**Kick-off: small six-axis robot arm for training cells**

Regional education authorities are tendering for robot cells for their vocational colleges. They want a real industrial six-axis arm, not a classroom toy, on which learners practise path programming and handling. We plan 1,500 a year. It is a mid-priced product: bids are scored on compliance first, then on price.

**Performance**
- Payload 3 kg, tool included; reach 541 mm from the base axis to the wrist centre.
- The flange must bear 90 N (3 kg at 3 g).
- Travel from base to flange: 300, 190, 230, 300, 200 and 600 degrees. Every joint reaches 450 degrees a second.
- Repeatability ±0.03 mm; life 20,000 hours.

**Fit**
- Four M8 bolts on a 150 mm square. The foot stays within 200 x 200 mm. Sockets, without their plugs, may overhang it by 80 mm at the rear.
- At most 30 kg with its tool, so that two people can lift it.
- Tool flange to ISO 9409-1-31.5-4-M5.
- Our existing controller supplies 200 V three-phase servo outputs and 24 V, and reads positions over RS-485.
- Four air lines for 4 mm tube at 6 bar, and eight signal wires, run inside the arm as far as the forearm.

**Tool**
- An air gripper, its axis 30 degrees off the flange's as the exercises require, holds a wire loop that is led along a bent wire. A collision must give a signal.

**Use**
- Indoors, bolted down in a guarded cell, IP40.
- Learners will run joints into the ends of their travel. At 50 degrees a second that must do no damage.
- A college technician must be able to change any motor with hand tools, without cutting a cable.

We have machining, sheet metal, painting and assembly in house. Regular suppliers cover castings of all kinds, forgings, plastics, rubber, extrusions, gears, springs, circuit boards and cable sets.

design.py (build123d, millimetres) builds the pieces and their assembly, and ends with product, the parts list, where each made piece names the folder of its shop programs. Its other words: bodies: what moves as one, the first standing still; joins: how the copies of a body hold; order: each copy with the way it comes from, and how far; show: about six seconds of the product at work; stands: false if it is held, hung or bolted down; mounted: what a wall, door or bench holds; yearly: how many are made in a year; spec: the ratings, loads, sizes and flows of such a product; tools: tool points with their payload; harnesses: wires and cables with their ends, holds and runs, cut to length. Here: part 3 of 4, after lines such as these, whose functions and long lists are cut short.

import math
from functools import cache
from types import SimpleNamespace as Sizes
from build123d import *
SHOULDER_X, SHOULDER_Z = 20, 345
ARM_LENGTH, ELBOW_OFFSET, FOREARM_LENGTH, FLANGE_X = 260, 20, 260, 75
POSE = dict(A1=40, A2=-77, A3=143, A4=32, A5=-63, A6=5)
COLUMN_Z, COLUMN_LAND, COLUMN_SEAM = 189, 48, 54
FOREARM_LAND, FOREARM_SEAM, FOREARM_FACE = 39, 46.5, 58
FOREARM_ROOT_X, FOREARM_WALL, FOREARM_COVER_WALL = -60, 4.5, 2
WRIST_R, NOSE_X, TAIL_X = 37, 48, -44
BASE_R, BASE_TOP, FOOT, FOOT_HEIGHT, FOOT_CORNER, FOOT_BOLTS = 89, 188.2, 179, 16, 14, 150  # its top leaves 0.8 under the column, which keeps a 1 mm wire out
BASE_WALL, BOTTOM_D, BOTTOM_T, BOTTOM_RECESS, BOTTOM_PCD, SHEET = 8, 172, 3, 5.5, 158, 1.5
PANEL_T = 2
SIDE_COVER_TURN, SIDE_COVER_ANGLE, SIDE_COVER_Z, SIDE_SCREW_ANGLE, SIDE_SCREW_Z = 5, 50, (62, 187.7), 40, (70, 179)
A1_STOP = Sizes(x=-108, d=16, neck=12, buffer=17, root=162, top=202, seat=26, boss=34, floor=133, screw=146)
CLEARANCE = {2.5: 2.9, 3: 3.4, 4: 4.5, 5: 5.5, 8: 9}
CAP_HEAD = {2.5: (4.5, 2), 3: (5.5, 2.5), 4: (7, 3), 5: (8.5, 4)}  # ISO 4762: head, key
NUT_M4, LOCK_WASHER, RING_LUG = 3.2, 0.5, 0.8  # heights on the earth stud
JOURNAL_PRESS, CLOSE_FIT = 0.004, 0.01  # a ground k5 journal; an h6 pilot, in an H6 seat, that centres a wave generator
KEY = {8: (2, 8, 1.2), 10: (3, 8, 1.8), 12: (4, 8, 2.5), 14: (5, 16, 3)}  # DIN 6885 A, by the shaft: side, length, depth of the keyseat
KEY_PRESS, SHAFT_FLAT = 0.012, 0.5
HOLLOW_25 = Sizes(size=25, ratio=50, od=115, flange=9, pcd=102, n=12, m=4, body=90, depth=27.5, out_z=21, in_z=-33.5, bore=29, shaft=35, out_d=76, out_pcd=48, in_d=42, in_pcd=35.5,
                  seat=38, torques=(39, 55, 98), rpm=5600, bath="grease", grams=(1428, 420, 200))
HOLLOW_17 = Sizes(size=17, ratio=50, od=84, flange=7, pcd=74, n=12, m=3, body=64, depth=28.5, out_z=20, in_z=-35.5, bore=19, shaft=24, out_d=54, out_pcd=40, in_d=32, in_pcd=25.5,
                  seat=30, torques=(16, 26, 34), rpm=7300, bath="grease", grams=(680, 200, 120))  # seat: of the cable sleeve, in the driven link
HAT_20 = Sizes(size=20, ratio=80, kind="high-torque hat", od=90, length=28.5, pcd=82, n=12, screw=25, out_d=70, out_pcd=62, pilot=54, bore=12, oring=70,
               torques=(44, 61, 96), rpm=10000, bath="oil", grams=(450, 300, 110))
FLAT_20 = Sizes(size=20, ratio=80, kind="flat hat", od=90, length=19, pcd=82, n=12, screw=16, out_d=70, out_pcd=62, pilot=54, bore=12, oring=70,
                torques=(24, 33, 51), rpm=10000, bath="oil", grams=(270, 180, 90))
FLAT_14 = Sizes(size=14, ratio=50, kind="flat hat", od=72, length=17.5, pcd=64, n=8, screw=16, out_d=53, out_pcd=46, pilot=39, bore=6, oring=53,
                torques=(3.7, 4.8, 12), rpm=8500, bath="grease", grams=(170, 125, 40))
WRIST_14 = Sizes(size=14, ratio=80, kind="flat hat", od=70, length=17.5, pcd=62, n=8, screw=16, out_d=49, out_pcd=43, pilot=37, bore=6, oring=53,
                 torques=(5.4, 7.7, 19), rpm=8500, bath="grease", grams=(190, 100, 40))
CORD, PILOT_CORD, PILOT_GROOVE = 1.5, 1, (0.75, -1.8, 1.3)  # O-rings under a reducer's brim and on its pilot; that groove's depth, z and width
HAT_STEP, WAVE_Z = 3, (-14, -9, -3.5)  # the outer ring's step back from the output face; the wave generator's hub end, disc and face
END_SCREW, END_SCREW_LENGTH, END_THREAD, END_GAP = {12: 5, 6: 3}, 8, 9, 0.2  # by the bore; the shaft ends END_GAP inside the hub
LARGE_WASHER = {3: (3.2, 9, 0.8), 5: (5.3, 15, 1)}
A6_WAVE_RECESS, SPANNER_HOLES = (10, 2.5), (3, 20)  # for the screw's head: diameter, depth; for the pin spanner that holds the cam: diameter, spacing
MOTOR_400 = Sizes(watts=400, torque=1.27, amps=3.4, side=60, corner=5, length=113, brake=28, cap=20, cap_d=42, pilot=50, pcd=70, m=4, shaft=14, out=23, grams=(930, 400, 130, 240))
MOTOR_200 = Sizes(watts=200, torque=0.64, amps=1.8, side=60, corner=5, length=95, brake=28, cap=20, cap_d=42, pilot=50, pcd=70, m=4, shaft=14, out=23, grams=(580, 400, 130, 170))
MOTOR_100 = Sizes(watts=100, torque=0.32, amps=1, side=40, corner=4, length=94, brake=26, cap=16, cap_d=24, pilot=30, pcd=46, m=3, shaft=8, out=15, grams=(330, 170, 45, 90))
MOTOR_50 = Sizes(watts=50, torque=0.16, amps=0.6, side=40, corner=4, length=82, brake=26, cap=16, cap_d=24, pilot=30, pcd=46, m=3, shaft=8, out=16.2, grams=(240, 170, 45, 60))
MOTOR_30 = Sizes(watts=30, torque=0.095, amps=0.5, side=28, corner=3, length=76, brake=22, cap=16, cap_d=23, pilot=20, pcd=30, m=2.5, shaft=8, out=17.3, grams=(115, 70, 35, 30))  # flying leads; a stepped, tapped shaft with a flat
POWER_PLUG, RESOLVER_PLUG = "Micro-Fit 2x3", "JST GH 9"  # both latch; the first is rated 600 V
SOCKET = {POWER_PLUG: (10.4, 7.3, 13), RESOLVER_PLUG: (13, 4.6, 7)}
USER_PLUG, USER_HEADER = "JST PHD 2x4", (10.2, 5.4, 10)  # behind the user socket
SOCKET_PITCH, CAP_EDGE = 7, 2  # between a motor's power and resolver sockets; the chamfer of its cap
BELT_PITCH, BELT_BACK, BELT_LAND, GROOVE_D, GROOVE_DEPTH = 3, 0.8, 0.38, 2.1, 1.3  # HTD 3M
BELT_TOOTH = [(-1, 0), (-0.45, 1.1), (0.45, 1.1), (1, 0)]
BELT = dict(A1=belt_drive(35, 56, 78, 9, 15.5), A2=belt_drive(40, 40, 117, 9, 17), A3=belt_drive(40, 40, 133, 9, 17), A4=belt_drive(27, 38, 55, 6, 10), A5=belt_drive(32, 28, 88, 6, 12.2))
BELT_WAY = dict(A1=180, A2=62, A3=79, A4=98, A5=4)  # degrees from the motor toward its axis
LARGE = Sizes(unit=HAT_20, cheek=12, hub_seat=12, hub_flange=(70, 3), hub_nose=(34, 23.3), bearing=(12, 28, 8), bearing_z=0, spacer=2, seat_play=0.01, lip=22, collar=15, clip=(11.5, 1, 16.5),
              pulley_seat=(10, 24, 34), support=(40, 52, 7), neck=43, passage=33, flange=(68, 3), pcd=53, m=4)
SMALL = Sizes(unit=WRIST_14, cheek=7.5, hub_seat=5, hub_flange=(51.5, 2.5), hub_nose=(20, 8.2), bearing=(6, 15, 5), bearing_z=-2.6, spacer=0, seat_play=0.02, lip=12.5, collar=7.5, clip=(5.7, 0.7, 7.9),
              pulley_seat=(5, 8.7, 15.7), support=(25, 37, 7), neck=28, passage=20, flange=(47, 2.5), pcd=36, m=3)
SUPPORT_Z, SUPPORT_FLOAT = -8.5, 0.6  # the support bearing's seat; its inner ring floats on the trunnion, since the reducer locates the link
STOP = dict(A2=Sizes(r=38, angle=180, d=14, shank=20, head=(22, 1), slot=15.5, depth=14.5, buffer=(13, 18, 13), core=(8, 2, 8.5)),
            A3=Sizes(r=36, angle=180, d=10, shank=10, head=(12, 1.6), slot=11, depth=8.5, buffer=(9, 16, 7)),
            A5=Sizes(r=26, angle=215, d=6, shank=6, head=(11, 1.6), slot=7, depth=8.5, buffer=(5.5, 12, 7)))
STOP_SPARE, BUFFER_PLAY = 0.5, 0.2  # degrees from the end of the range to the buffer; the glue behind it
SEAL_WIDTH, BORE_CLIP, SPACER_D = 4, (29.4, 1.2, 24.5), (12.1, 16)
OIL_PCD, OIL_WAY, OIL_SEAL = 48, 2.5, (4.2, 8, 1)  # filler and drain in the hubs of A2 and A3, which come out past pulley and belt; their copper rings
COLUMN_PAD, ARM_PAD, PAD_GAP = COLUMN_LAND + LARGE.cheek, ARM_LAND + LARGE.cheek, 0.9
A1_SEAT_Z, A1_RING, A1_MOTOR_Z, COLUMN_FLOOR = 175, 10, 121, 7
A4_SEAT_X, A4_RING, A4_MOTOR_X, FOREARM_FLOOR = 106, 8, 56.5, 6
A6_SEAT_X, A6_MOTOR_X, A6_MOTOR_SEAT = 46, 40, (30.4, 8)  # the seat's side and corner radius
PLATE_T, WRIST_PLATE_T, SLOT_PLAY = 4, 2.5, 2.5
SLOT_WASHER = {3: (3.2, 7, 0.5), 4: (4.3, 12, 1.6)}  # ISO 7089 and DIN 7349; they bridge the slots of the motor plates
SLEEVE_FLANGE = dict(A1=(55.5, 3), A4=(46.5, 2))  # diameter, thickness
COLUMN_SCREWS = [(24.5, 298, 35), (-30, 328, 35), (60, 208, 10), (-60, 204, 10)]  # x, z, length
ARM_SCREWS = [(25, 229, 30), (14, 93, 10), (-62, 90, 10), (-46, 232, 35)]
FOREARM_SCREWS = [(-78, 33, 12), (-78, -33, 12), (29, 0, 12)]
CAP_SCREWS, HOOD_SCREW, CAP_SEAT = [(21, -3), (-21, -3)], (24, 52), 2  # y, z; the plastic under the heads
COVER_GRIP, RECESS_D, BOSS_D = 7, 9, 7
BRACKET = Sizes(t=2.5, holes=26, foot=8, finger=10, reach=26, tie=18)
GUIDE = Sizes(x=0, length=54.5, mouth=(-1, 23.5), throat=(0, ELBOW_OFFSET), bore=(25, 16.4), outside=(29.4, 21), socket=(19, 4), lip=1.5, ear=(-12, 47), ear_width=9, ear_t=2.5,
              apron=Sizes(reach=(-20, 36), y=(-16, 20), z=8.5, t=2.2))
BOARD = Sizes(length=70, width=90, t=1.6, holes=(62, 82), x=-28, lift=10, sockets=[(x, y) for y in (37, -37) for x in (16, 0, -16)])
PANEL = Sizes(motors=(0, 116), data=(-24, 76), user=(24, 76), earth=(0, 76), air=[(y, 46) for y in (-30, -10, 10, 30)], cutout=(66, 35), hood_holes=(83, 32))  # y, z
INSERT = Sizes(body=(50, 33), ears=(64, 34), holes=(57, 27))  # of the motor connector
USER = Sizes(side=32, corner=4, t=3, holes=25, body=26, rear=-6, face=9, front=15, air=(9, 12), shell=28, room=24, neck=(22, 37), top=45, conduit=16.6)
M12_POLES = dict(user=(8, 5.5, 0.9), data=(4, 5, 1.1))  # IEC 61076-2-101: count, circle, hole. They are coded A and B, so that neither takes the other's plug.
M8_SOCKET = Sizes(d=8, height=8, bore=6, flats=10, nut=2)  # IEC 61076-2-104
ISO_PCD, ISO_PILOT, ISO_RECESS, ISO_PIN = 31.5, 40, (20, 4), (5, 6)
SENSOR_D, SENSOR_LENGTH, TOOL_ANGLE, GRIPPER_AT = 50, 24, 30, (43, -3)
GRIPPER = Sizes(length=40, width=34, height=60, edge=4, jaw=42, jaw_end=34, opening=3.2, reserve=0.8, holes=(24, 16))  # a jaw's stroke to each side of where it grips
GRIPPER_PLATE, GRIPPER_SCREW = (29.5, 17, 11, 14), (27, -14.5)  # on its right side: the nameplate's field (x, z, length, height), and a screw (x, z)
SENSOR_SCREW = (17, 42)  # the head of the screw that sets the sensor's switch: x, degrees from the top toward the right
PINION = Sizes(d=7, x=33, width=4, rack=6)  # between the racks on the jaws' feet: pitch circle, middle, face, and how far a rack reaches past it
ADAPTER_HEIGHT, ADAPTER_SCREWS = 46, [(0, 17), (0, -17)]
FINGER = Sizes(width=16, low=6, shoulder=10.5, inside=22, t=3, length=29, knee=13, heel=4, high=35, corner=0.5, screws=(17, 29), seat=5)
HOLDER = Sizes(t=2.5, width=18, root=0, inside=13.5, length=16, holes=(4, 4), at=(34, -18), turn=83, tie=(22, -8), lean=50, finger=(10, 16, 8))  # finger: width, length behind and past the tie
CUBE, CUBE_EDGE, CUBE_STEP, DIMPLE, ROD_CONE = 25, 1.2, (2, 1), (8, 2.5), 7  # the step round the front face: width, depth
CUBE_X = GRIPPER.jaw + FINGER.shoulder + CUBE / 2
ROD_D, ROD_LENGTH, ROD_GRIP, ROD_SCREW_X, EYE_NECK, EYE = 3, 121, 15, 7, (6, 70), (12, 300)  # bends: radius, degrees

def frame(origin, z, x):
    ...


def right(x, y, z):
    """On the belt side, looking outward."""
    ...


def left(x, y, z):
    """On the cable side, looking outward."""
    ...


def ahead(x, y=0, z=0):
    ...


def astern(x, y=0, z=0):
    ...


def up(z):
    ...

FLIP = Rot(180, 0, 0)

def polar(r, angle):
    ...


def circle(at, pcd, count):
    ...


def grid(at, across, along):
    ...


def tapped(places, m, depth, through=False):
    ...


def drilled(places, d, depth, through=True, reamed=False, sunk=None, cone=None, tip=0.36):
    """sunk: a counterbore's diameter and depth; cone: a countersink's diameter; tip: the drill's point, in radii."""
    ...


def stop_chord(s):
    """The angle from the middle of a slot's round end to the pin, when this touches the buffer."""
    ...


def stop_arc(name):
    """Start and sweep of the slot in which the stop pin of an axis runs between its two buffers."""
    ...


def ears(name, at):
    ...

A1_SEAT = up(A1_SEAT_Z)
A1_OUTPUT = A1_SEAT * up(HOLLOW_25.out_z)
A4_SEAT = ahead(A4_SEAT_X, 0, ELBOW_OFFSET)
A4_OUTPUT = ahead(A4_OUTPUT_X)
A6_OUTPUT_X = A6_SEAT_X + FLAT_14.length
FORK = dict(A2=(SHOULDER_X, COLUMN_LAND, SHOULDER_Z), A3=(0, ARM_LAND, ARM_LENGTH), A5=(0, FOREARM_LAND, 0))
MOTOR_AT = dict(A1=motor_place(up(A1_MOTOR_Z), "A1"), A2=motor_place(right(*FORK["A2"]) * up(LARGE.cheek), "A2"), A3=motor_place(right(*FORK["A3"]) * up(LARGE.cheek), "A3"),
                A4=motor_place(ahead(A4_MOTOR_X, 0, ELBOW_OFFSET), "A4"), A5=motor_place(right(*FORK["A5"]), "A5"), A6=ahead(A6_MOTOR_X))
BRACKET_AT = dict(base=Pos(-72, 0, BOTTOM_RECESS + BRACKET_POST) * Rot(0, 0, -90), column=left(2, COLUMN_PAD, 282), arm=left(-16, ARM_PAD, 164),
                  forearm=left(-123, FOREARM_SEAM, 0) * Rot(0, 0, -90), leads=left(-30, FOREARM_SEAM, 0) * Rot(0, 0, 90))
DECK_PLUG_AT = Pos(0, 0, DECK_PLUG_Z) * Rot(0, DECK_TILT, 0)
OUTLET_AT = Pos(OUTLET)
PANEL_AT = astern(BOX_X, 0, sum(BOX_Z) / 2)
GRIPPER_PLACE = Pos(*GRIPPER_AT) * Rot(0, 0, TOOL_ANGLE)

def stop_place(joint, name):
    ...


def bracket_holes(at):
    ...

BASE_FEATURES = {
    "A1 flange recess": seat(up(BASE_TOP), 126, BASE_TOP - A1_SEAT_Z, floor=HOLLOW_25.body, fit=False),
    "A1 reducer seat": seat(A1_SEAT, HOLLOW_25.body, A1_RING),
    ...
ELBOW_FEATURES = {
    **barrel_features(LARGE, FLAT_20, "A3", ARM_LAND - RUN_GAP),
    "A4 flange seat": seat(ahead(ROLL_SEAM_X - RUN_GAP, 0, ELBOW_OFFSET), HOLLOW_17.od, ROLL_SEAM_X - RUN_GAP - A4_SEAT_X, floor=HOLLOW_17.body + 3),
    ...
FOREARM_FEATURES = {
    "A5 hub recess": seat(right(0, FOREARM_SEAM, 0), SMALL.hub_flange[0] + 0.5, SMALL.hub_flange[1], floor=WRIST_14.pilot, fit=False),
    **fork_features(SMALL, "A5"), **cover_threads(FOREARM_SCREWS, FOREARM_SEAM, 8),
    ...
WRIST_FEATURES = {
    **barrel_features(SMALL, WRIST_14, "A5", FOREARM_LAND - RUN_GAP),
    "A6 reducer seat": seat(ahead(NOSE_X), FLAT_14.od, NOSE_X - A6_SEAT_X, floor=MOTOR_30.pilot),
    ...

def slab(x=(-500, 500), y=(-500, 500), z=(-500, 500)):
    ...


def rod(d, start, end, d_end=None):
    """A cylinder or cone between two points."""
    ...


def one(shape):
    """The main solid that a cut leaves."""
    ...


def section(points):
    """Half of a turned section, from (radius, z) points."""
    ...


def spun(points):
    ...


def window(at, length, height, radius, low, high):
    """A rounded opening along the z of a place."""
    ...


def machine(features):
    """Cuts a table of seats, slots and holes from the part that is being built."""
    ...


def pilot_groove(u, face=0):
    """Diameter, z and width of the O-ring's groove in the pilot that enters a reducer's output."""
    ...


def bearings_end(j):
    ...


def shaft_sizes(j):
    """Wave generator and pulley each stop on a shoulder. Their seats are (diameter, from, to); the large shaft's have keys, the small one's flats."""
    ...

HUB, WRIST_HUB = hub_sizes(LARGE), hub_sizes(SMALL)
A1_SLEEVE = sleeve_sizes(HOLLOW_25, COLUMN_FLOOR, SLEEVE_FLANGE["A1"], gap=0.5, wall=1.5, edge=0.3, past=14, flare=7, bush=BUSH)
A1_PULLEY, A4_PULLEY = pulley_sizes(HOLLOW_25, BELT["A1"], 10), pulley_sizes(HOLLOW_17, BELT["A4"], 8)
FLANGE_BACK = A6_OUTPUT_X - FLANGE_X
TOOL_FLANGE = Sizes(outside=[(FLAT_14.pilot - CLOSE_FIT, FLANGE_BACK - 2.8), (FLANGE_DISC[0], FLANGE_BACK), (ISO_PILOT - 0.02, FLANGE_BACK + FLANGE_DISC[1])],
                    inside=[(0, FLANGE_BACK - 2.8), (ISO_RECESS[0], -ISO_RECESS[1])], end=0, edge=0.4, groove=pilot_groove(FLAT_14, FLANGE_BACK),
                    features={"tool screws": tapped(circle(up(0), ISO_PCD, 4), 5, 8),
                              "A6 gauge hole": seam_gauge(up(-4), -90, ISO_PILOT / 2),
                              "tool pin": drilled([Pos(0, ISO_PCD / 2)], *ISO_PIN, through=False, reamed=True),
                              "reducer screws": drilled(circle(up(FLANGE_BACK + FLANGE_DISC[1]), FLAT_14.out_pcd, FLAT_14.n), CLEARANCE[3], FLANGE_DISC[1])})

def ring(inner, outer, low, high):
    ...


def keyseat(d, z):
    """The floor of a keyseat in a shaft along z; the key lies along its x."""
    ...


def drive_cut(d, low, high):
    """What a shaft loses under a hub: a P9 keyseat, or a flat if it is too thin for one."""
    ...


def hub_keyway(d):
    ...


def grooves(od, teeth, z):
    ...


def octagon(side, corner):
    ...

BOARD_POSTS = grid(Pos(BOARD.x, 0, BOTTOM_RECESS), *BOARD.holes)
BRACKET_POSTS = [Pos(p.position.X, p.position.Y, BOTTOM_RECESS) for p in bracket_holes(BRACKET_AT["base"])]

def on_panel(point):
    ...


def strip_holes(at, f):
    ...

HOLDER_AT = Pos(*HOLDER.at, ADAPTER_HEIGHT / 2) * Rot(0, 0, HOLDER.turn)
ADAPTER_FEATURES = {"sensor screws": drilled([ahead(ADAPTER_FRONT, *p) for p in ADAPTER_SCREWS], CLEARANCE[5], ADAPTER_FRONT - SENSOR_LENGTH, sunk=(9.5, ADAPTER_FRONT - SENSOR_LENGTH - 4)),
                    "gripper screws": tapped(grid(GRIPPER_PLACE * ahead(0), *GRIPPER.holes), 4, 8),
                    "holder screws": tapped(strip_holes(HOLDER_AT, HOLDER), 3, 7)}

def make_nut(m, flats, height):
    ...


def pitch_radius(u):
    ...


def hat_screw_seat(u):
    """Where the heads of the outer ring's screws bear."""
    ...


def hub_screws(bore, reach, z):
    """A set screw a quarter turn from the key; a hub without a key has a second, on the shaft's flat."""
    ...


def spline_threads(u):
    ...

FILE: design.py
def make_circular_spline(u):
    """The rigid toothed ring, in one with the crossed roller bearing's inner ring."""
    low, r, teeth, row = 2.4 - u.length, u.out_d / 2, pitch_radius(u) + 0.05, 5 - u.length
    with BuildPart() as spline:
        revolve(section([(teeth + 1.5, low), (r, low), (r, row - 2), (r - 2, row), (r, row + 2), (r, -0.5), (r - 0.5, 0), (u.pilot / 2, 0), (u.pilot / 2, -HAT_STEP),
                         (teeth, -HAT_STEP), (teeth, WAVE_Z[1]), (teeth + 1.5, WAVE_Z[1])]), Axis.Z)
        machine({"screws": spline_threads(u)})
    return spline.part


def make_wave_generator(u):
    (end, back, face), r, hub = WAVE_Z, pitch_radius(u) - 0.7, u.bore / 2 + 4
    with BuildPart() as wave:
        revolve(section([(u.bore / 2, end), (hub, end), (hub, back), (r, back), (r, face), (0.93 * r, face), (0.93 * r, face - 2.5), (0.79 * r, face - 2.5), (0.79 * r, face), (u.bore / 2, face)]), Axis.Z)
        with Locations(up(face - 2.3)), PolarLocations(0.86 * r, 19):  # balls of its thin bearing
            Sphere(0.065 * r)
        if u.bore in KEY:
            add(hub_keyway(u.bore), mode=Mode.SUBTRACT)
        else:  # a D bore, for the shaft's flat
            add(slab((u.bore / 2 - SHAFT_FLAT, u.bore / 2 + 1), (-u.bore / 2, u.bore / 2), (end, face)))
        if u is FLAT_14:  # that of A6 is screwed on from its face
            recess, depth = A6_WAVE_RECESS
            add(rod(recess, (0, 0, face - depth), (0, 0, face)), mode=Mode.SUBTRACT)
            with PolarLocations(SPANNER_HOLES[1] / 2, 2):
                Hole(SPANNER_HOLES[0] / 2)
    return wave.part


def motor_threads(m):
    return tapped(circle(up(0), m.pcd, 4), m.m, 2 * m.m + 0.5)


def motor_block(m, low, high):
    with BuildPart() as block:
        with BuildSketch(Plane.XY.offset(low)):
            Polygon(*octagon(m.side, m.corner), align=None)
            Circle(m.shaft / 2 + 0.1, mode=Mode.SUBTRACT)
        extrude(amount=high - low)
    return block.part


def make_motor_stator(m):
    back = m.brake + m.cap - m.length
    with BuildPart() as stator:
        add(motor_block(m, back, 0))
        add(ring(m.shaft + 0.2, m.pilot - CLOSE_FIT, 0, 2.5))
        add(rod(0.52 * m.side, (0, 0, back), (0, 0, -8)), mode=Mode.SUBTRACT)
        machine({"flange": motor_threads(m)})
    return stator.part


def make_motor_brake(m):
    return motor_block(m, m.cap - m.length, m.brake + m.cap - m.length)


def motor_socket(m, power):
    """The mouth of the power or resolver socket on the motor's rear cap."""
    return ahead(min(m.side / 2 - 2, 22), 0, m.cap / 2 - m.length + SOCKET_PITCH * (power - 0.5))

def make_motor_resolver(m):
    with BuildPart() as cap:
        r, back = m.cap_d / 2, -m.length
        revolve(section([(0, back), (r - CAP_EDGE, back), (r, back + CAP_EDGE), (r, back + m.cap), (0, back + m.cap)]), Axis.Z)
        with BuildSketch(Plane.XY.offset(back)):
            Rectangle(motor_socket(m, True).position.X, 17, align=(Align.MIN, Align.CENTER))
        extrude(amount=m.cap)
        if m is not MOTOR_30:
            for plug, size in SOCKET.items():
                with Locations(motor_socket(m, plug == POWER_PLUG)):
                    Box(*size, mode=Mode.SUBTRACT)
    return cap.part


def motor_seat(m):
    """The stretch of a motor's shaft that has the key or the flat."""
    if m is MOTOR_30:
        return FLAT_14.bore, A6_OUTPUT_X + WAVE_Z[0] - A6_MOTOR_X, m.out
    return m.shaft, m.out - KEY[m.shaft][1] - 1, m.out


A6_END_THREAD = tapped([up(MOTOR_30.out)], END_SCREW[FLAT_14.bore], END_THREAD)


def make_motor_rotor(m):
    with BuildPart() as rotor:
        add(rod(m.shaft, (0, 0, m.cap + 0.5 - m.length), (0, 0, m.out)))
        add(rod(0.5 * m.side, (0, 0, m.brake + m.cap + 0.5 - m.length), (0, 0, -8.5)))
        d, low, high = motor_seat(m)
        if m is MOTOR_30:
            add(ring(d, 2 * m.shaft, low, high), mode=Mode.SUBTRACT)
            machine({"end screw": A6_END_THREAD})
        add(drive_cut(d, low, high), mode=Mode.SUBTRACT)
    return rotor.part


def pulley_form(teeth, width, bore, flanged):
    """An HTD 3M pulley about its belt's middle. Those of the large motors have a hub; the others have their set screws among the teeth."""
    od, face, hub = teeth * BELT_PITCH / math.pi - 2 * BELT_LAND, width + 1, 6 * (flanged and width > 6)
    reach = bore / 2 + 6 if hub else od / 2
    half = face / 2 + flanged * (1 if hub else 0.5)
    return Sizes(teeth=teeth, od=od, bore=bore, face=face, half=half, hub=hub, reach=reach, thread=hub_screws(bore, reach, -half - 3 if hub else 0))


def make_pulley(teeth, width, bore, flanged):
    """Only the motors' pulleys have flanges, so that a slack belt slides off the driven one."""
    p = pulley_form(teeth, width, bore, flanged)
    with BuildPart() as pulley:
        Cylinder(p.od / 2, p.face)
        extrude(grooves(p.od, teeth, -p.face / 2), p.face, mode=Mode.SUBTRACT)
        if flanged:
            add([rod(p.od + 3.5, (0, 0, s * p.face / 2), (0, 0, s * p.half)) for s in (1, -1)])
        if p.hub:
            add(rod(2 * p.reach, (0, 0, -p.half - p.hub), (0, 0, -p.half)))
        Hole(bore / 2)
        if bore in KEY:
            add(hub_keyway(bore), mode=Mode.SUBTRACT)
        machine({"set screw": p.thread})
    return pulley.part


def belt_point(b, s, h):
    """The point s along the belt, clockwise from the top of the motor's pulley, and h outside the pitch line."""
    run, wrap = b.centres * math.cos(b.lean), b.r2 * (math.pi - 2 * b.lean)
    sin, cos = math.sin(b.lean), math.cos(b.lean)
    if s < run:
        return (b.r1 + h) * sin + s * cos, (b.r1 + h) * cos - s * sin
    if s < run + wrap:
        t = math.pi / 2 - b.lean - (s - run) / b.r2
        return b.centres + (b.r2 + h) * math.cos(t), (b.r2 + h) * math.sin(t)
    if s < 2 * run + wrap:
        return b.centres + (b.r2 + h) * sin - (s - run - wrap) * cos, -(b.r2 + h) * cos - (s - run - wrap) * sin
    t = b.lean - math.pi / 2 - (s - 2 * run - wrap) / b.r1
    return (b.r1 + h) * math.cos(t), (b.r1 + h) * math.sin(t)


def mesh_angles(b):
    """The angles at which a belt tooth lies on the motor's pulley and on the driven one."""
    run = b.centres * math.cos(b.lean)
    (x1, y1), (x2, y2) = (belt_point(b, (k + 0.5) * BELT_PITCH, 0) for k in (b.teeth - 1, math.ceil(run / BELT_PITCH)))
    return math.degrees(math.atan2(y1, x1)), math.degrees(math.atan2(y2, x2 - b.centres))


def make_belt(b):
    inside = [belt_point(b, (k + 0.5) * BELT_PITCH + s, -BELT_LAND - h) for k in range(b.teeth) for s, h in BELT_TOOTH]
    (x1, y1), (x2, y2) = belt_point(b, 0, BELT_BACK), belt_point(b, b.centres * math.cos(b.lean), BELT_BACK)
    with BuildPart() as belt:
        with BuildLine() as back:
            Line((x1, y1), (x2, y2))
            ThreePointArc((x2, y2), (b.centres + b.r2 + BELT_BACK, 0), (x2, -y2))
            Line((x2, -y2), (x1, -y1))
            ThreePointArc((x1, -y1), (-b.r1 - BELT_BACK, 0), (x1, y1))
        add(up(-b.width / 2) * Solid.extrude(Face(back.wire(), [Wire.make_polygon(inside)]), (0, 0, b.width)))
    return belt.part


INSERT_THREADS = tapped(grid(FLIP, *INSERT.holes), 3, 8, through=True)


def make_motor_connector():
    """Size 10B bulkhead housing, which takes its insert from behind; the panel's face is z = 0."""
    with BuildPart() as housing:
        with BuildSketch():
            RectangleRounded(93, 43, 4)
            with GridLocations(*PANEL.hood_holes, 2, 2):
                Circle(CLEARANCE[4] / 2, mode=Mode.SUBTRACT)
        extrude(amount=4)
        add(window(up(0), 73, 43, 5, 4, 28))
        add([window(up(0), 66, 36, 3, 8, 28), window(up(0), *(side + 0.4 for side in INSERT.body), 2, 0, 8)], mode=Mode.SUBTRACT)
        add([rod(5, (x, -26, 18), (x, 26, 18)) - slab(y=(-20, 20)) for x in (-22, 22)])  # pegs for the hood's levers
        machine({"insert screws": INSERT_THREADS})
    return housing.part


def make_motor_connector_insert():
    with BuildPart() as insert:
        with BuildSketch():
            RectangleRounded(*INSERT.ears, 2)
            with GridLocations(*INSERT.holes, 2, 2):
                Circle(CLEARANCE[3] / 2, mode=Mode.SUBTRACT)
        extrude(amount=-PANEL_T)
        add(window(up(0), *INSERT.body, 2, -10, 24))
        with Locations(up(24)), GridLocations(7, 4.6, 7, 6):
            Hole(1.2, 8)
    return insert.part


def make_m12_socket(count, pcd, hole):
    """It goes in from behind, and has its nut outside."""
    with BuildPart() as socket:
        revolve(section([(0, -15), (6, -15), (6, -8), (9.5, -8), (9.5, -PANEL_T), (8, -PANEL_T), (8, 5), (6, 5), (6, -5), (4.2, -5), (4.2, 3), (0, 3)]), Axis.Z)
        with Locations(up(3)), PolarLocations(pcd / 2, count):
            Hole(hole / 2, 6)
    return socket.part


def make_air_bulkhead():
    with BuildPart() as union:
        revolve(section([(2.05, -17), (4.5, -17), (4.5, -13), (6, -13), (6, 4), (4.5, 4), (4.5, 12), (2.05, 12)]), Axis.Z)
        add(make_nut(11, 14, 4))
    return union.part


def make_air_elbow():
    with BuildPart() as elbow:
        add([rod(5, (0, 0, -4), (0, 0, 4)), make_nut(4, 8, 3), rod(8.5, (0, 0, 3), (0, 0, 14)), rod(8, (0, 0, 9), (14, 0, 9)), rod(9, (14, 0, 9), (16, 0, 9))])
        add([rod(4.1, (3, 0, 9), (16, 0, 9)), rod(2, (0, 0, -4), (0, 0, 10)), rod(1.6, (0, 0, 9), (3, 0, 9))], mode=Mode.SUBTRACT)
    return elbow.part


def air_ways(mouth, far):
    """Four passages through an insert, each with a push-in seat for its hose at mouth."""
    stop = mouth + math.copysign(5, far - mouth)
    return [at * rod(d, (0, 0, mouth), (0, 0, end)) for at in grid(up(0), *USER.air) for d, end in ((4.1, stop), (2.5, far))]


def make_user_socket():
    u = USER
    with BuildPart() as socket:
        with BuildSketch():
            RectangleRounded(u.side, u.side, u.corner)
            with GridLocations(u.holes, u.holes, 2, 2):
                Circle(CLEARANCE[3] / 2, mode=Mode.SUBTRACT)
        extrude(amount=u.t)
        add(rod(u.body, (0, 0, u.rear), (0, 0, 0)))
        add(rod(u.room, (0, 0, u.t), (0, 0, u.face)))
        add(air_ways(u.rear, u.face), mode=Mode.SUBTRACT)
        with Locations(up(u.rear)):
            Box(*USER_HEADER, mode=Mode.SUBTRACT)
    return socket.part


def make_user_plug():
    u, (neck, neck_z) = USER, USER.neck
    r, inside, low = u.shell / 2, u.room / 2, u.t + 0.5
    with BuildPart() as plug:
        revolve(section([(0, u.face), (inside, u.face), (inside, low), (r, low), (r, u.front - 1), (r - 0.7, u.front), (r - 0.7, neck_z - 3), (neck / 2, neck_z), (neck / 2, u.top - 1),
                         (neck / 2 - 1, u.top), (u.conduit / 2, u.top), (u.conduit / 2, neck_z), (inside, neck_z - 4), (inside, u.front), (0, u.front)]), Axis.Z)
        add(air_ways(u.front, u.face), mode=Mode.SUBTRACT)
    return plug.part


SENSOR_PORTS = [Rot(a, 0, 0) * frame((14, 0, SENSOR_D / 2), (0, 0, 1), (0, math.copysign(1, a), 0)) for a in (90, -90)]
SENSOR_SOCKET, GRIPPER_SOCKET = Pos(13, 0, SENSOR_D / 2), Pos(8, 8, 23)
SENSOR_THREADS = {"adapter": tapped([ahead(SENSOR_LENGTH, *p) for p in ADAPTER_SCREWS], 5, 8), "air": tapped(SENSOR_PORTS, 5, 4.5)}
GRIPPER_PORTS = [frame((7, s * GRIPPER.width / 2, -17), (0, s, 0), (0, 0, 1)) for s in (-1, 1)]
GRIPPER_THREADS = {"air": tapped(GRIPPER_PORTS, 5, 4.5)}
JAW_THREADS = {"finger": tapped([ahead(GRIPPER.jaw, 0, z) for z in FINGER.screws], 3, 6)}


def screw_head(m):
    """The head of a cap screw that belongs to a bought unit."""
    d, key = CAP_HEAD[m]
    socket = Wire.make_polygon([(*polar(key / math.sqrt(3), 60 * k), m) for k in range(6)])
    return one(spun([(0, -1), (d / 2, -1), (d / 2, m - 0.3), (d / 2 - 0.3, m), (0, m)]) - Solid.extrude(Face(socket), (0, 0, -m / 2)))


def m8_socket():
    """The four-pole receptacle of a bought unit."""
    s = M8_SOCKET
    return one(ring(s.bore, s.d, 0, s.height) + up(-1) * make_nut(s.bore, s.flats, s.nut))


def make_collision_sensor():
    r = SENSOR_D / 2
    with BuildPart() as sensor:
        add(ahead(0) * spun([(0, -3), (ISO_RECESS[0] / 2 - 0.02, -3), (ISO_RECESS[0] / 2 - 0.02, 0), (r - 1, 0), (r, 1), (r, 5), (r - 1, 5), (r - 1, 6), (r, 6), (r, SENSOR_LENGTH - 2), (r - 2, SENSOR_LENGTH), (0, SENSOR_LENGTH)]))
        add(rod(ISO_PIN[0] - 0.02, (-4, 0, ISO_PCD / 2), (0, 0, ISO_PCD / 2)))
        add(Rot(SENSOR_SCREW[1], 0, 0) * Pos(SENSOR_SCREW[0], 0, r - 2) * screw_head(4))
        add(SENSOR_SOCKET * m8_socket())
        machine({**SENSOR_THREADS, "flange": drilled(circle(ahead(SENSOR_LENGTH), ISO_PCD, 4), CLEARANCE[5], SENSOR_LENGTH, sunk=(9, SENSOR_LENGTH - 9))})
    return sensor.part


def jaw_section(play):
    g = GRIPPER
    with BuildSketch() as tee:
        with Locations((g.length - 7, 0)):
            Rectangle(4 + 2 * play, 15 + 2 * play)
            Rectangle(g.jaw - g.length + 7, 12 + 2 * play, align=(Align.MIN, Align.CENTER))
    return tee.sketch


def make_gripper_body():
    g = GRIPPER
    with BuildPart() as body:
        with BuildSketch(Plane.XZ):
            Polygon(*[(x, s * z) for s in (-1, 1) for x, z in [(0, 23), (15, 23), (15, g.height / 2), (g.length, g.height / 2)][::-s]], align=None)
        extrude(amount=g.width / 2, both=True)
        chamfer(body.edges().filter_by(Axis.Z).group_by(Axis.X)[-1], g.edge)
        add(GRIPPER_SOCKET * m8_socket())
        extrude(jaw_section(0.04), g.height, both=True, mode=Mode.SUBTRACT)
        machine({**GRIPPER_THREADS, "pinion": drilled([ahead(PINION.x)], 3.05, 8.5, through=False), "mounting": drilled(grid(ahead(g.length), *g.holes), CLEARANCE[4], g.length, sunk=(7.5, g.length - 23))})
        add(window(right(GRIPPER_PLATE[0], g.width / 2, GRIPPER_PLATE[1]), *GRIPPER_PLATE[2:], 1, -0.3, 1), mode=Mode.SUBTRACT)
        screw = right(GRIPPER_SCREW[0], g.width / 2 - 1, GRIPPER_SCREW[1])
        add(screw * rod(5, (0, 0, 0), (0, 0, 2)), mode=Mode.SUBTRACT)
        add(screw * up(-1) * screw_head(2.5))
    return body.part


def make_gripper_jaw():
    with BuildPart() as jaw:
        extrude(up(GRIPPER.jaw_end) * jaw_section(0), GRIPPER.reserve - GRIPPER.jaw_end)
        foot = (PINION.x - PINION.width / 2, PINION.x + PINION.width / 2)
        add(slab((0, foot[1] + 0.5), (-10, PINION.d / 2 + 0.05), (0, PINION.rack + 2)), mode=Mode.SUBTRACT)
        add(slab(foot, (PINION.d / 2 + 0.05, 7.5), (-PINION.rack, PINION.rack)))
        machine(JAW_THREADS)
    return jaw.part


def make_gripper_pinion():
    with BuildPart() as pinion:
        Cylinder(PINION.d / 2, PINION.width)
        add(rod(3, (0, 0, -8), (0, 0, 0)))
    return pinion.part


# ---------------------------------------------------------------- the links in the pose
LINK = {"base": Rot(0, 0, -90)}
LINK["column"] = LINK["base"] * Rot(0, 0, POSE["A1"])
LINK["arm"] = LINK["column"] * Pos(SHOULDER_X, 0, SHOULDER_Z) * Rot(0, POSE["A2"] + 90, 0)
LINK["elbow"] = LINK["arm"] * up(ARM_LENGTH) * Rot(0, POSE["A3"] - 90, 0)
LINK["forearm"] = LINK["elbow"] * Pos(FOREARM_LENGTH, 0, ELBOW_OFFSET) * Rot(POSE["A4"], 0, 0)
LINK["wrist"] = LINK["forearm"] * Rot(0, POSE["A5"], 0)
LINK["hand"] = LINK["wrist"] * Pos(FLANGE_X, 0, 0) * Rot(POSE["A6"], 0, 0)
TOOL = LINK["hand"] * GRIPPER_PLACE

MOTOR = dict(A1=MOTOR_400, A2=MOTOR_400, A3=MOTOR_200, A4=MOTOR_100, A5=MOTOR_50, A6=MOTOR_30)
REDUCER = dict(A1=HOLLOW_25, A2=HAT_20, A3=FLAT_20, A4=HOLLOW_17, A5=WRIST_14, A6=FLAT_14)
SOCKET_WAY = dict(A1=90, A2=0, A3=-90, A4=90, A5=90, A6=0)  # where each motor's sockets look
STOP_NAME = dict(A2="A2 stop", A3="Stop", A5="Wrist stop")
CARRIER = dict(zip(POSE, LINK))
DRIVEN = dict(zip(POSE, list(LINK)[1:]))
# Cap screws are grade 12.9. All screws but the earth screws, the oil plugs and those of the plastic covers go in with threadlocker.
SCREW_KINDS = {"Cap screw": "ISO4762", "Button screw": "ISO7380", "Countersunk screw": "ISO10642", "Set screw": "ISO4026"}
PLACES, BODIES, JOINS, NAMED = {}, {link: [] for link in LINK}, [], {}


def point(at, *p):
    return [round(v, 3) for v in (at * Pos(*p)).position] if p else point(at, 0, 0, 0)


def way(at, x=0, y=0, z=1):
    return [round(v, 6) for v in (at * Pos(x, y, z)).position - at.position]


def place(piece, body, *places):
    """Sets copies of a piece on a body, and gives their names."""
    known = PLACES.setdefault(piece, [])
    names = [f"{piece}-{len(known) + k + 1}" for k in range(len(places))]
    known.extend(places)
    BODIES.setdefault(body, []).extend(names)
    return names


def copies(piece, shape):
    return [at * shape for at in PLACES[piece]]


def step(names, at, travel, sign=1):
    return {"put": names, "from": way(at, z=sign), "travel": travel}


def fit(piece, body, places, travel=40, sign=1):
    """The step that brings copies in along the z of their places."""
    return step(place(piece, body, *places), places[0], travel, sign)


def screws(size, body, places, lift=0, kind="Cap screw"):
    return fit(f"{kind} {size}", body, [at * up(lift) for at in places], int(size.partition("x")[2]) + 4)


def group(name, steps, at, travel=None, path=None):
    """Steps that are done aside, and the step that brings their result in."""
    last = {"put": ["@" + name], "path": [way(at, *move) for move in path]} if path else step(["@" + name], at, travel)
    return [{"group": name, "steps": steps}, last]


def on(link, feature):
    return [LINK[link] * at for at in feature.places]


def pressed(piece, body, at, into, travel=30, join="press"):
    done = fit(piece, body, [at], travel)
    JOINS.append([done["put"][0], into, join])
    return done


def set_screws(body, at, holes):
    return [fit("Set screw M3x4", body, [at * hole * up(4 - holes.depth - flat)], math.ceil(holes.depth) + 4) for hole, flat in zip(holes.places, (0, SHAFT_FLAT))]


def end_screw(u, body, at):
    """The washer and screw that clamp a wave generator; at lies on the face that they bear on."""
    m = END_SCREW[u.bore]
    return [fit(f"Large washer M{m}", body, [at], 10), screws(f"M{m}x{END_SCREW_LENGTH}", body, [at], LARGE_WASHER[m][2], "Button screw")]


def keys(body, at, shaft, d, low, high):
    """The step that presses a key into a seat of a shaft, if that seat takes one."""
    return [pressed(f"Key {KEY[d][0]}x{KEY[d][1]}", body, at * keyseat(d, (low + high) / 2), shaft, 6)] if d in KEY else []


def pilot_ring(u, body, face):
    d, z, width = pilot_groove(u)
    return fit(f"O-ring {d:g}x{PILOT_CORD}", body, [face * up(z + width / 2)], 10, -1)


def output_steps(name, at, floor, screw, travel):
    """The cable sleeve goes in through the driven link, and the output screws clamp both."""
    u, link = REDUCER[name], DRIVEN[name]
    return [fit(f"{name} cable sleeve", link, [at], travel), screws(screw, link, circle(at, u.out_pcd, u.n), floor + SLEEVE_FLANGE[name][1])]


def bearing(size, at, inner, outer):
    name = "Bearing " + "x".join(map(str, size))
    return place(name + " outer ring", outer, at) + place(name + " inner ring", inner, at)


def motor(name, rotor_angle=0):
    at, title = LINK[CARRIER[name]] * MOTOR_AT[name], f"Motor {MOTOR[name].watts} W"
    for part in ("stator", "brake", "resolver"):
        NAMED[name, part], = place(f"{title} {part}", CARRIER[name], at * Rot(0, 0, SOCKET_WAY[name]))
    NAMED[name, "rotor"], = place(f"{title} rotor", f"{name} rotor", at * Rot(0, 0, rotor_angle))
    return [NAMED[name, part] for part in ("stator", "brake", "resolver", "rotor")]


def pulley(name, role, teeth, bore, at):
    width, body = BELT[name].width, f"{name} {role}"
    done = fit(f"Pulley {teeth} teeth bore {bore}", body, [at])
    NAMED[name, role + " pulley"], = done["put"]
    return [done, *set_screws(body, at, pulley_form(teeth, width, bore, role == "rotor").thread)]


def input_turn(name):
    return Rot(0, 0, BELT_WAY[name] + mesh_angles(BELT[name])[1])


def belted_motor(name, plate_name, thickness, path):
    """A motor gets its plate and pulley on the bench, goes in, and takes its belt."""
    link, m, b = CARRIER[name], MOTOR[name], BELT[name]
    at, turn = LINK[link] * MOTOR_AT[name], BELT_WAY[name] + mesh_angles(b)[0]
    size, clamp = ("M4x10", "M4x12") if m.m == 4 else ("M3x8", "M3x8")
    bench = [{"put": motor(name, turn)}, fit(plate_name, link, [at]), screws(size, link, circle(at, m.pcd, 4), thickness),
             *keys(f"{name} rotor", at * Rot(0, 0, turn), NAMED[name, "rotor"], *motor_seat(m)), *pulley(name, "rotor", b.driver, m.shaft, at * up(b.plane) * Rot(0, 0, turn))]
    heads = [p * FLIP if name == "A1" else p * up(thickness) for p in ears(name, at)]
    belt = place(f"{name} belt", link, at * up(b.plane) * Rot(0, 0, BELT_WAY[name]))
    return [*group(f"{name} motor", bench, at, path=path), fit(f"Slot washer M{m.m}", link, heads, 10), screws(clamp, link, heads, SLOT_WASHER[m.m][2])], {"put": belt, "in_place": "wound"}


def hollow_reducer(name, at, pulley_sizes_, pulley_screw, flange_screw):
    """The harness passes through this reducer and its belt, and is unplugged when the belt is changed."""
    u, fixed, spinning = REDUCER[name], CARRIER[name], f"{name} input"
    output = LINK[DRIVEN[name]] * (A1_OUTPUT if name == "A1" else A4_OUTPUT) * up(-u.out_z)
    unit = place(f"{name} reducer housing", fixed, at) + place(f"{name} reducer output", DRIVEN[name], output) + place(f"{name} reducer input", spinning, at * input_turn(name))
    end = at * input_turn(name) * up(u.in_z)
    NAMED[name, "input pulley"] = f"{name} reducer pulley-1"
    bench = [{"put": unit}, fit(f"{name} reducer pulley", spinning, [end], sign=-1), screws(pulley_screw, spinning, [end * p for p in pulley_sizes_.features["screws"].places])]
    return [*group(f"{name} reducer", bench, at, 80), screws(flange_screw, fixed, circle(at, u.pcd, u.n), u.flange)]


def hat_reducer(name, hat_body, hat_at, spline_body, spline_at):
    u = REDUCER[name]
    unit = place(f"{name} flexspline", hat_body, hat_at) + place(f"{name} circular spline", spline_body, spline_at)
    seal = fit(f"O-ring {u.oring}x{CORD}", hat_body, [hat_at * up(0.4 * CORD - u.length)], sign=-1)
    return [*group(f"{name} reducer", [{"put": unit}, seal], hat_at, 50), screws(f"M3x{u.screw}", hat_body, circle(hat_at, u.pcd, u.n), hat_screw_seat(u))]


def fork_piece(j, piece):
    return piece.capitalize() if j is LARGE else "Wrist " + piece


def buffer_places(name):
    """Each buffer lies on the slot's floor, as a chord from the slot's end toward the pin."""
    s, (start, sweep) = STOP[name], stop_arc(name)
    back = Pos((s.buffer[0] - s.slot) / 2 + BUFFER_PLAY, 0)
    return [Rot(0, 0, angle) * Pos(s.r, 0, -s.depth) * Rot(0, 0, side * (90 + stop_chord(s) / 2)) * back for angle, side in ((start, 1), (start + sweep, -1))]


def barrel(name, j, casting):
    """The reducer, the support bearing and the stop buffers go into the link that will hang in a fork."""
    fork, link, half = CARRIER[name], DRIVEN[name], FORK[name][1]
    at = LINK[link] * left(0, half, 0) * up(SUPPORT_Z)
    rings = bearing(j.support, at, fork, link)
    NAMED[name, "support"] = rings[1]
    JOINS.append([rings[0], casting, "press"])
    return [*hat_reducer(name, link, LINK[link] * right(0, half, 0), fork, LINK[fork] * right(*FORK[name])), step(rings, at, 20),
            *(pressed(f"{STOP_NAME[name]} buffer", link, LINK[link] * left(0, half, 0) * p, casting, 12, "glue") for p in buffer_places(name))]


def input_hub(name, j, at):
    """The shaft takes its bearings, goes into the hub, and takes the wave generator."""
    link, spinning, large, shaft_at = CARRIER[name], f"{name} input", j is LARGE, at * input_turn(name)
    (hub,), (shaft,) = place(fork_piece(j, "input hub"), link, at), place(fork_piece(j, "input shaft"), spinning, shaft_at)
    NAMED[name, "shaft"], spindle = shaft, [{"put": [shaft]}]
    for z in (j.bearing_z, bearings_end(j) - j.bearing[2]):
        outer, inner = bearing(j.bearing, at * up(z), spinning, link)
        if not large:
            JOINS.append([outer, hub, "glue"])  # the wrist's hub has no room for a circlip: retaining compound
        JOINS.append([inner, shaft, "press"])
        spindle.append(step([outer, inner], at, 40))
    if j.spacer:
        spindle.insert(2, fit("Bearing spacer", spinning, [at * up(j.bearing_z + j.bearing[2])]))
    spindle.append(pressed(f"Shaft circlip {j.bearing[0]}", spinning, shaft_at * up(bearings_end(j)), shaft, join="snap"))
    bench = [{"put": [hub]}, pilot_ring(j.unit, link, at), *group(f"{name} input shaft", spindle, at * FLIP, 45)]
    if large:
        bench += [pressed(f"Bore circlip {j.bearing[1]}", link, at * FLIP, hub, 20, "snap"), pressed("Lip seal", link, at * up(j.hub_nose[1] - SEAL_WIDTH), hub)]
    bench += [*keys(spinning, shaft_at, shaft, *shaft_sizes(j).seats[0]), fit(f"{name} wave generator", spinning, [shaft_at], 20, -1), *end_screw(j.unit, spinning, shaft_at * up(WAVE_Z[0]) * FLIP)]
    return group(f"{name} input hub", bench, at, 50)


def fork_joint(name, j):
    """The input hub goes in from the right, and takes its oil and its pulley; stop pin and trunnion go in from the left."""
    link, large = CARRIER[name], j is LARGE
    at, cable = LINK[link] * right(*FORK[name]), LINK[link] * left(*FORK[name])
    shaft_at, (bore, low, high) = at * input_turn(name), j.pulley_seat
    heads = circle(at * up(j.hub_seat + j.hub_flange[1]), j.unit.out_pcd, j.unit.n)
    steps = [*input_hub(name, j, at), screws("M3x20", link, heads) if large else screws("M3x12", link, heads, -0.04, "Countersunk screw")]
    if j.unit.bath == "oil":
        plugs = [at * p for p in HUB.features["oil plugs"].places]
        steps += [fit("Sealing ring", link, plugs), screws("M4x6", link, plugs, OIL_SEAL[2])]
    return [*steps, *keys(f"{name} input", shaft_at, NAMED[name, "shaft"], *j.pulley_seat), *pulley(name, "input", BELT[name].driven, bore, shaft_at * up((low + high) / 2)),
            fit(f"{STOP_NAME[name]} pin", link, [LINK[link] * stop_place(j, name)]),
            fit(fork_piece(j, "trunnion"), link, [cable]), screws("M4x12" if large else "M3x8", link, circle(cable, j.pcd, 4), j.cheek + j.flange[1])]


def bracket(link, name=None):
    at = LINK[link] * BRACKET_AT[name or link]
    done = fit("Cable bracket", link, [at])
    NAMED[name or link, "bracket"], = done["put"]
    return [done, screws("M3x8", link, bracket_holes(at), BRACKET.t, "Button screw")]


def first(piece, link):
    return {"put": place(piece, link, LINK[link])}


def side_covers(link, names, cover_screws, pad, grip, rise=0):
    """Once off its pad, a cover leaves outward, and upward by rise."""
    steps = []
    for name, side, turn in names:
        out = LINK[link] * side(0, 0, 0)
        path = [way(out, z=9), way(LINK[link], z=rise), way(out, z=50)] if rise else [way(out, z=60)]
        steps.append({"put": place(name, link, LINK[link] * Rot(turn, 0, 0)), "path": path})
        for length in sorted({s[2] for s in cover_screws}):
            steps.append(screws(f"M3x{length}", link, [LINK[link] * side(x, pad, z) for x, z, n in cover_screws if n == length], length - grip))
    return steps


def base_steps():
    base = LINK["base"]
    posts = [p * up(-A1_RING) * FLIP for p in on("base", BASE_FEATURES["A1 motor posts"])]
    drive, belt = belted_motor("A1", "A1 motor plate", PLATE_T, [(0, 0, -24), (-25, 0, 0), (0, 0, -140)])
    (pin,), screw = on("base", BASE_FEATURES["A1 stop pin"]), BASE_FEATURES["A1 stop screw"]
    return [first("Base", "base"), fit("A1 stop pin", "base", [pin]), screws("M4x10", "base", on("base", screw), 10 - screw.depth, "Set screw"),
            pressed("A1 stop buffer", "base", pin * up(BASE_TOP - A1_STOP.root), "A1 stop pin-1", join="glue"),
            *hollow_reducer("A1", base * A1_SEAT, A1_PULLEY, "M3x14", "M4x16"), fit("Motor post", "base", posts, 20), *drive, belt]


def column_steps():
    at = LINK["column"] * A1_OUTPUT
    return [fit("Column", "column", [LINK["column"]]), *output_steps("A1", at, COLUMN_FLOOR, "M4x16", 150),
            pressed("A1 cable bush", "column", at * up(A1_SLEEVE.outside[0][1]) * FLIP, "A1 cable sleeve-1", 140)]


def arm_steps():
    drive, belt = belted_motor("A2", "Arm motor plate", PLATE_T, [(0, 0, 130)])
    return [*group("upper arm", [first("Upper arm", "arm"), *barrel("A2", LARGE, "Upper arm-1")], LINK["arm"], 130), *fork_joint("A2", LARGE), *drive, belt, *bracket("column")]


def elbow_steps():
    """The A4 belt hangs slack on the motor's pulley while the reducer's pulley slides into it; the motor plate is then clamped through the hatch."""
    drop = ELBOW_OFFSET - MOTOR_AT["A4"].position.Z
    (*roll, washers, bolts), roll_belt = belted_motor("A4", "A4 motor plate", WRIST_PLATE_T, [(0, 0, 1), (0, drop, 0), (-1, 0, 0), (0, 0, 180)])
    clamps = [{"put": done["put"], "path": [way(LINK["elbow"], *move) for move in ((24, 0, 0), (0, 0, drop), (60, 0, 0))]} for done in (washers, bolts)]
    hatch = on("elbow", ELBOW_FEATURES["hatch screws"])
    bench = [first("Elbow housing", "elbow"), *roll, *clamps, roll_belt, *hollow_reducer("A4", LINK["elbow"] * A4_SEAT, A4_PULLEY, "M3x12", "M3x14"),
             step(place("Belt hatch", "elbow", LINK["elbow"]), hatch[0], 30), screws("M3x6", "elbow", hatch, CAP_SEAT, "Button screw"), *barrel("A3", LARGE, "Elbow housing-1")]
    drive, belt = belted_motor("A3", "Arm motor plate", PLATE_T, [(0, 0, 110)])
    return [*group("elbow", bench, LINK["elbow"], 130), *fork_joint("A3", LARGE), *drive, belt, *bracket("arm")]


def forearm_steps():
    at, guide = LINK["forearm"] * A4_OUTPUT, on("elbow", ELBOW_FEATURES["guide screw"])
    return [step(place("Forearm", "forearm", LINK["forearm"]), at, 30), *output_steps("A4", at, FOREARM_FLOOR, "M3x12", 130),
            pressed("Forearm plug", "forearm", LINK["forearm"] * ahead(FOREARM_ROOT_X), "Forearm-1", join="snap"),
            step(place("A4 cable guide", "elbow", LINK["elbow"]), guide[0], 120), screws("M3x8", "elbow", guide, GUIDE.ear_t, "Button screw")]


def outlet_steps():
    """Hoses and header are plugged into the user socket before it is screwed down."""
    at = LINK["forearm"] * OUTLET_AT
    return [fit("User socket", "forearm", [at]), screws("M3x8", "forearm", on("forearm", FOREARM_FEATURES["user socket screws"]), USER.t, "Button screw"), fit("User plug", "forearm", [at])]

def wrist_steps():
    """The A6 wave generator goes in after its reducer, at the flexspline's open end."""
    at, flange = LINK["wrist"] * ahead(A6_OUTPUT_X), LINK["hand"] * ahead(0)
    sunk = WRIST_FEATURES["A6 motor screws"]  # they lie in the reducer's grease, so they and the motor's face are bedded in liquid gasket
    bench = [first("Wrist body", "wrist"), step(motor("A6"), at, 120, -1), screws("M2.5x8", "wrist", on("wrist", sunk), -sunk.sunk[1]),
             *hat_reducer("A6", "wrist", at, "hand", flange * up(FLANGE_BACK)),
             fit("A6 wave generator", "A6 rotor", [at]), *end_screw(FLAT_14, "A6 rotor", at * up(WAVE_Z[2] - A6_WAVE_RECESS[1])),
             *group("tool flange", [{"put": place("Tool flange", "hand", flange)}, pilot_ring(FLAT_14, "hand", flange * up(FLANGE_BACK))], flange, 40),
             screws("M3x8", "hand", [flange * p for p in TOOL_FLANGE.features["reducer screws"].places]), *barrel("A5", SMALL, "Wrist body-1")]
    drive, belt = belted_motor("A5", "A5 motor plate", WRIST_PLATE_T, [(0, 0, 100)])
    return [*group("wrist", bench, LINK["forearm"] * ahead(0), 80), *fork_joint("A5", SMALL), *drive, belt, *bracket("forearm"), *bracket("forearm", "leads")]


def electric_steps():
    base, panel = LINK["base"], LINK["base"] * PANEL_AT
    board_posts, bracket_posts = [base * p for p in BOARD_POSTS], [base * p for p in BRACKET_POSTS]
    floor = [{"put": place("Bottom plate", "base", base * up(BOTTOM_RECESS - BOTTOM_T))}, fit("Board post", "base", board_posts), fit("Bracket post", "base", bracket_posts),
             screws("M3x8", "base", [p * FLIP for p in board_posts + bracket_posts], BOTTOM_T, "Button screw"),
             fit("Resolver board", "base", [base * Pos(BOARD.x, 0, BOTTOM_RECESS + BOARD.lift)]), screws("M3x6", "base", board_posts, BOARD.lift + BOARD.t, "Button screw"), *bracket("base")]
    spots = lambda *points: [panel * Pos(*on_panel(p)) for p in points]
    outside, inside = (lambda places: [p * up(PANEL_T) for p in places]), (lambda places, z=0: [p * FLIP * up(z) for p in places])
    hood, data, user, air, earth = spots(PANEL.motors), spots(PANEL.data), spots(PANEL.user), spots(*PANEL.air), spots(PANEL.earth)
    bolts = grid(hood[0], *PANEL.hood_holes)
    rear = [{"put": place("Connector plate", "base", panel)}, fit("Motor connector", "base", outside(hood)), screws("M4x12", "base", outside(bolts), 4), fit("Nut M4", "base", inside(bolts)),
            fit("Motor connector insert", "base", outside(hood), sign=-1), screws("M3x8", "base", inside(grid(hood[0], *INSERT.holes))),
            fit("Data socket", "base", outside(data), sign=-1), fit("Data socket nut", "base", outside(data)),
            fit("M12 socket", "base", outside(user), sign=-1), fit("M12 socket nut", "base", outside(user)), fit("Air bulkhead", "base", outside(air)), fit("Air bulkhead nut", "base", inside(air)),
            screws("M4x16", "base", outside(earth)), fit("Nut M4", "base", inside(earth)), fit("Earth lock washer", "base", inside(earth, NUT_M4)),
            fit("Nut M4", "base", inside(earth, NUT_M4 + LOCK_WASHER + RING_LUG))]
    closing = screws("M4x8", "base", on("base", BASE_FEATURES["connector plate screws"]), PANEL_T, "Button screw")
    NAMED["panel screw"] = closing["put"][0]
    lug = on("base", BASE_FEATURES["earth screw"])
    return [*group("bottom plate", floor, base * FLIP, 80), screws("M4x10", "base", on("base", BASE_FEATURES["bottom plate screws"]), BOTTOM_T, "Button screw"),
            fit("Earth lock washer", "base", lug), screws("M4x8", "base", lug, LOCK_WASHER + RING_LUG, "Button screw"), *group("connector plate", rear, panel, 50), closing]


def cover_steps():
    side = LINK["base"] * Rot(0, 0, SIDE_COVER_TURN - 90)
    cap = on("elbow", ELBOW_FEATURES["cap screws"]) + on("elbow", ELBOW_FEATURES["hood screw"])
    JOINS.append(["Deck plug-1", "Column-1", "snap"])
    return [step(place("Side cover", "base", side), side * ahead(0), 60), *(screws("M4x8", "base", [p], SHEET, "Button screw") for p in on("base", BASE_FEATURES["side cover screws"])),
            {"put": place("Deck plug", "column", LINK["column"] * DECK_PLUG_AT), "path": [way(LINK["column"] * DECK_PLUG_AT, *move) for move in ((0, 0, 6), (-110, 0, 0))]},
            pressed("Wrist plug", "wrist", LINK["wrist"] * astern(TAIL_X), "Wrist body-1", 10, "snap"),
            *side_covers("column", [("Left column cover", left, 0), ("Right column cover", right, 0)], COLUMN_SCREWS, COLUMN_PAD, COVER_GRIP, rise=A1_STOP.top + 1 - COLUMN_Z),
            *side_covers("arm", [("Left arm cover", left, 0), ("Right arm cover", right, 0)], ARM_SCREWS, ARM_PAD, COVER_GRIP),
            *side_covers("forearm", [("Forearm cover", left, 0), ("Forearm cover", right, 180)], FOREARM_SCREWS, FOREARM_SEAM, 6),
            step(place("Elbow cap", "elbow", LINK["elbow"]), cap[0], 50), screws("M3x6", "elbow", cap, CAP_SEAT, "Button screw")]


def tool_steps():
    hand, holes = LINK["hand"], ADAPTER_FEATURES["sensor screws"]
    steps = [step(place("Collision sensor", "hand", hand), hand * ahead(0), 30), screws("M5x16", "hand", circle(hand * ahead(9), ISO_PCD, 4)),
             step(place("Angle adapter", "hand", hand), hand * ahead(0), 30), screws("M5x10", "hand", on("hand", holes), -holes.sunk[1]),
             fit("Conduit holder", "hand", [hand * HOLDER_AT]), screws("M3x8", "hand", strip_holes(hand * HOLDER_AT, HOLDER), HOLDER.t)]
    jaws = {"upper jaw": TOOL, "lower jaw": TOOL * FLIP}
    bench = [{"put": place("Gripper body", "hand", TOOL) + [place("Gripper jaw", body, at)[0] for body, at in jaws.items()] + place("Gripper pinion", "pinion", TOOL * ahead(PINION.x))}]
    cube = [{"put": place("Tool cube", "lower jaw", TOOL * Pos(CUBE_X, 0))},
            step(place("Eyelet rod", "lower jaw", TOOL * Pos(CUBE_X + CUBE / 2 - ROD_GRIP, 0)), TOOL * ahead(0), 20),
            screws("M3x10", "lower jaw", [TOOL * left(CUBE_X + ROD_SCREW_X, ROD_D / 2, 0)], 10, "Set screw")]
    JOINS.append(["Tool cube-1", "Grip pin-1", "rests"])  # the jaws squeeze it between both pins with 70 N
    for body, at in list(jaws.items())[::-1]:
        bench += [step(place("Finger", body, at * Pos(GRIPPER.jaw, 0)), at * ahead(0), 40), screws("M3x10", body, [at * p for p in JAW_THREADS["finger"].places], FINGER.seat),
                  step(place("Grip pin", body, at * Pos(CUBE_X, 0, CUBE / 2)), at * ahead(0), 20), screws("M3x8", body, [at * Pos(CUBE_X, 0, FINGER.inside)], FINGER.t)]
    eyelet = group("eyelet tool", cube, TOOL * ahead(0), 40)
    eyelet[-1]["aside"] = {name: way(at, z=GRIPPER.opening) for body, at in jaws.items() for name in BODIES[body] if name not in ("Tool cube-1", "Eyelet rod-1")}  # the jaws open
    ports = [hand * p for p in SENSOR_PORTS] + [TOOL * p for p in GRIPPER_PORTS]
    return [*steps, *group("gripper", bench, TOOL * ahead(0), 30), screws("M4x30", "hand", grid(TOOL * ahead(23), *GRIPPER.holes)),
            *(fit("Air elbow", "hand", [p], 10) for p in ports), *eyelet]


ORDER = [*base_steps(), *column_steps(), *arm_steps(), *elbow_steps(), *forearm_steps(), *wrist_steps(), *electric_steps(), *outlet_steps(), *cover_steps(), *tool_steps()]


# ---------------------------------------------------------------- wiring
# The arm's harness runs from the base to the user socket on the forearm. It is tied in each link, and crosses A1 to A4 along their axes, greased.
# It comes out without cutting: for the A4 belt it is unplugged in the forearm and drawn back; for the A1 belt the motor connector's insert and
# the M12 socket come off the connector plate inward, with their wires on, and pass through the belt.
# A half turn under the elbow's cap takes up the twist of A4. The A6 motor has leads of its own: they are tied on both sides of A5, and plug
# into the arm's harness under the left forearm cover. The tool's harness plugs into the user socket, the gripper and the collision sensor.
PHASE_WIRE = dict(A1="AWG22", A2="AWG22", A3="AWG24", A4="AWG26", A5="AWG26", A6="AWG26")
EARTH_WIRE, BRAKE_WIRE = "AWG20", "AWG26"  # the longest earth core has 0.05 ohm
BRAKE_AMPS, HOSE_D, PAIR_D = 0.3, 4, 1.5
RESOLVER_PINS = [("EXC_P", "red"), ("EXC_N", "white"), ("GND", "grey"), ("SIN{}_P", "yellow"), ("SIN{}_N", "blue"), ("GND", "grey"), ("COS{}_P", "green"), ("COS{}_N", "black"), ("GND", "grey")]
USER_COLOURS = ["white", "brown", "green", "yellow", "grey", "pink", "blue", "red"]
WRIST_PLUGS = dict(power=(POWER_PLUG, (-79, 49.5, 6)), resolver=("PicoBlade 9", (-76, 49.5, -9)))
HOSE = "black PU air hose, 2.5 bore, 6 bar at 70 C"
# Supply rails. All come from the controller's cabinet, whose stop circuit cuts the amplifiers and lets the brakes close.
# - Six servo amplifiers, 200 V three-phase, to the motors A1 to A6, by pins 1 to 36 of the motor connector: the motors' amps without end.
#   They limit the peaks to what the reducers bear: 4.7, 4.6, 2.6, 1.8, 1.5 and 1.5 A, on plugs for 5 A. At top speed a motor's back EMF is 160 V at most.
# - Six brake outputs, 24 V, 0.3 A each, switched one by one, to the six brakes: two wires in each motor's lead.
# - Earth goes to the connector plate's stud, to the lug in the base, and to each link by the motor that it carries.
# - 24 V, 0.1 A and RS-485 by the data socket to the resolver board, which has a 0.5 A fuse, makes 9, 5 and 3.3 V and feeds each resolver by three
#   screened pairs. Each screen's drain wire has a pin of its own, on the board's ground. The cabinet's battery keeps this rail up until the brakes hold.
# - 24 V, 0.5 A and four inputs by the user socket to the gripper's jaw sensor and the collision sensor.
# - Four air lines, 6 bar, from the cell's valves: 1 feeds the collision sensor and 2 vents it, 3 closes the jaws and 4 opens them.


def via(link, *points):
    return [point(LINK[link], *p) for p in points]


def end(copy, by, at, **more):
    return {"on": copy, "by": by, "at": point(at), "out": way(at), "row": way(at, 1, 0, 0), **more}


def behind_panel(spot, depth):
    return LINK["base"] * PANEL_AT * Pos(*on_panel(spot), PANEL_T - depth) * FLIP


def m12_cups(copy, kind):
    at, (count, pcd, _) = behind_panel(getattr(PANEL, kind), 15), M12_POLES[kind]
    return end(copy, "solder", at, pins={str(k): point(p) for k, p in enumerate(circle(at, pcd, count), 1)})


def bracket_tie(link, bundle, name=None):
    at = LINK[link] * BRACKET_AT[name or link]
    return {"tie": NAMED[name or link, "bracket"], "at": point(at, 0, BRACKET.tie, BRACKET.t + bundle / 2), "along": way(at, 0, 1, 0)}


def breakout(link, at, along):
    return {"at": point(LINK[link], *at), "along": way(LINK[link], *along)}


def power_wires(name, start, first_pin, finish):
    phase, brake = (PHASE_WIRE[name], MOTOR[name].amps), (BRAKE_WIRE, BRAKE_AMPS)
    pins = [(f"{name} U", "brown", *phase), (f"{name} V", "black", *phase), (f"{name} W", "grey", *phase), ("PE", "green-yellow", EARTH_WIRE, 0),
            (f"{name} BRAKE+", "red", *brake), (f"{name} BRAKE-", "blue", *brake)]
    return [[net, f"{start}.{first_pin + k}", f"{finish}.{k + 1}", f"{size} {colour} PTFE flex 600 V", amps] for k, (net, colour, size, amps) in enumerate(pins)]


def resolver_pairs(axis, start, finish):
    """Three screened pairs, each with its drain wire."""
    cores = [[net.format(axis), str(pin), str(pin), colour, 0.02] for pin, (net, colour) in enumerate(RESOLVER_PINS, 1)]
    return [{"kind": "3x0.05 screened robot cable, twisted pair and drain", "d": PAIR_D, "from": start, "to": finish, "cores": cores[n:n + 3]} for n in (0, 3, 6)]


def wrist_plug(kind, facing):
    plug, spot = WRIST_PLUGS[kind]
    return end(NAMED["A5", "resolver"], plug, LINK["forearm"] * facing(*spot) * Rot(0, 0, 90))
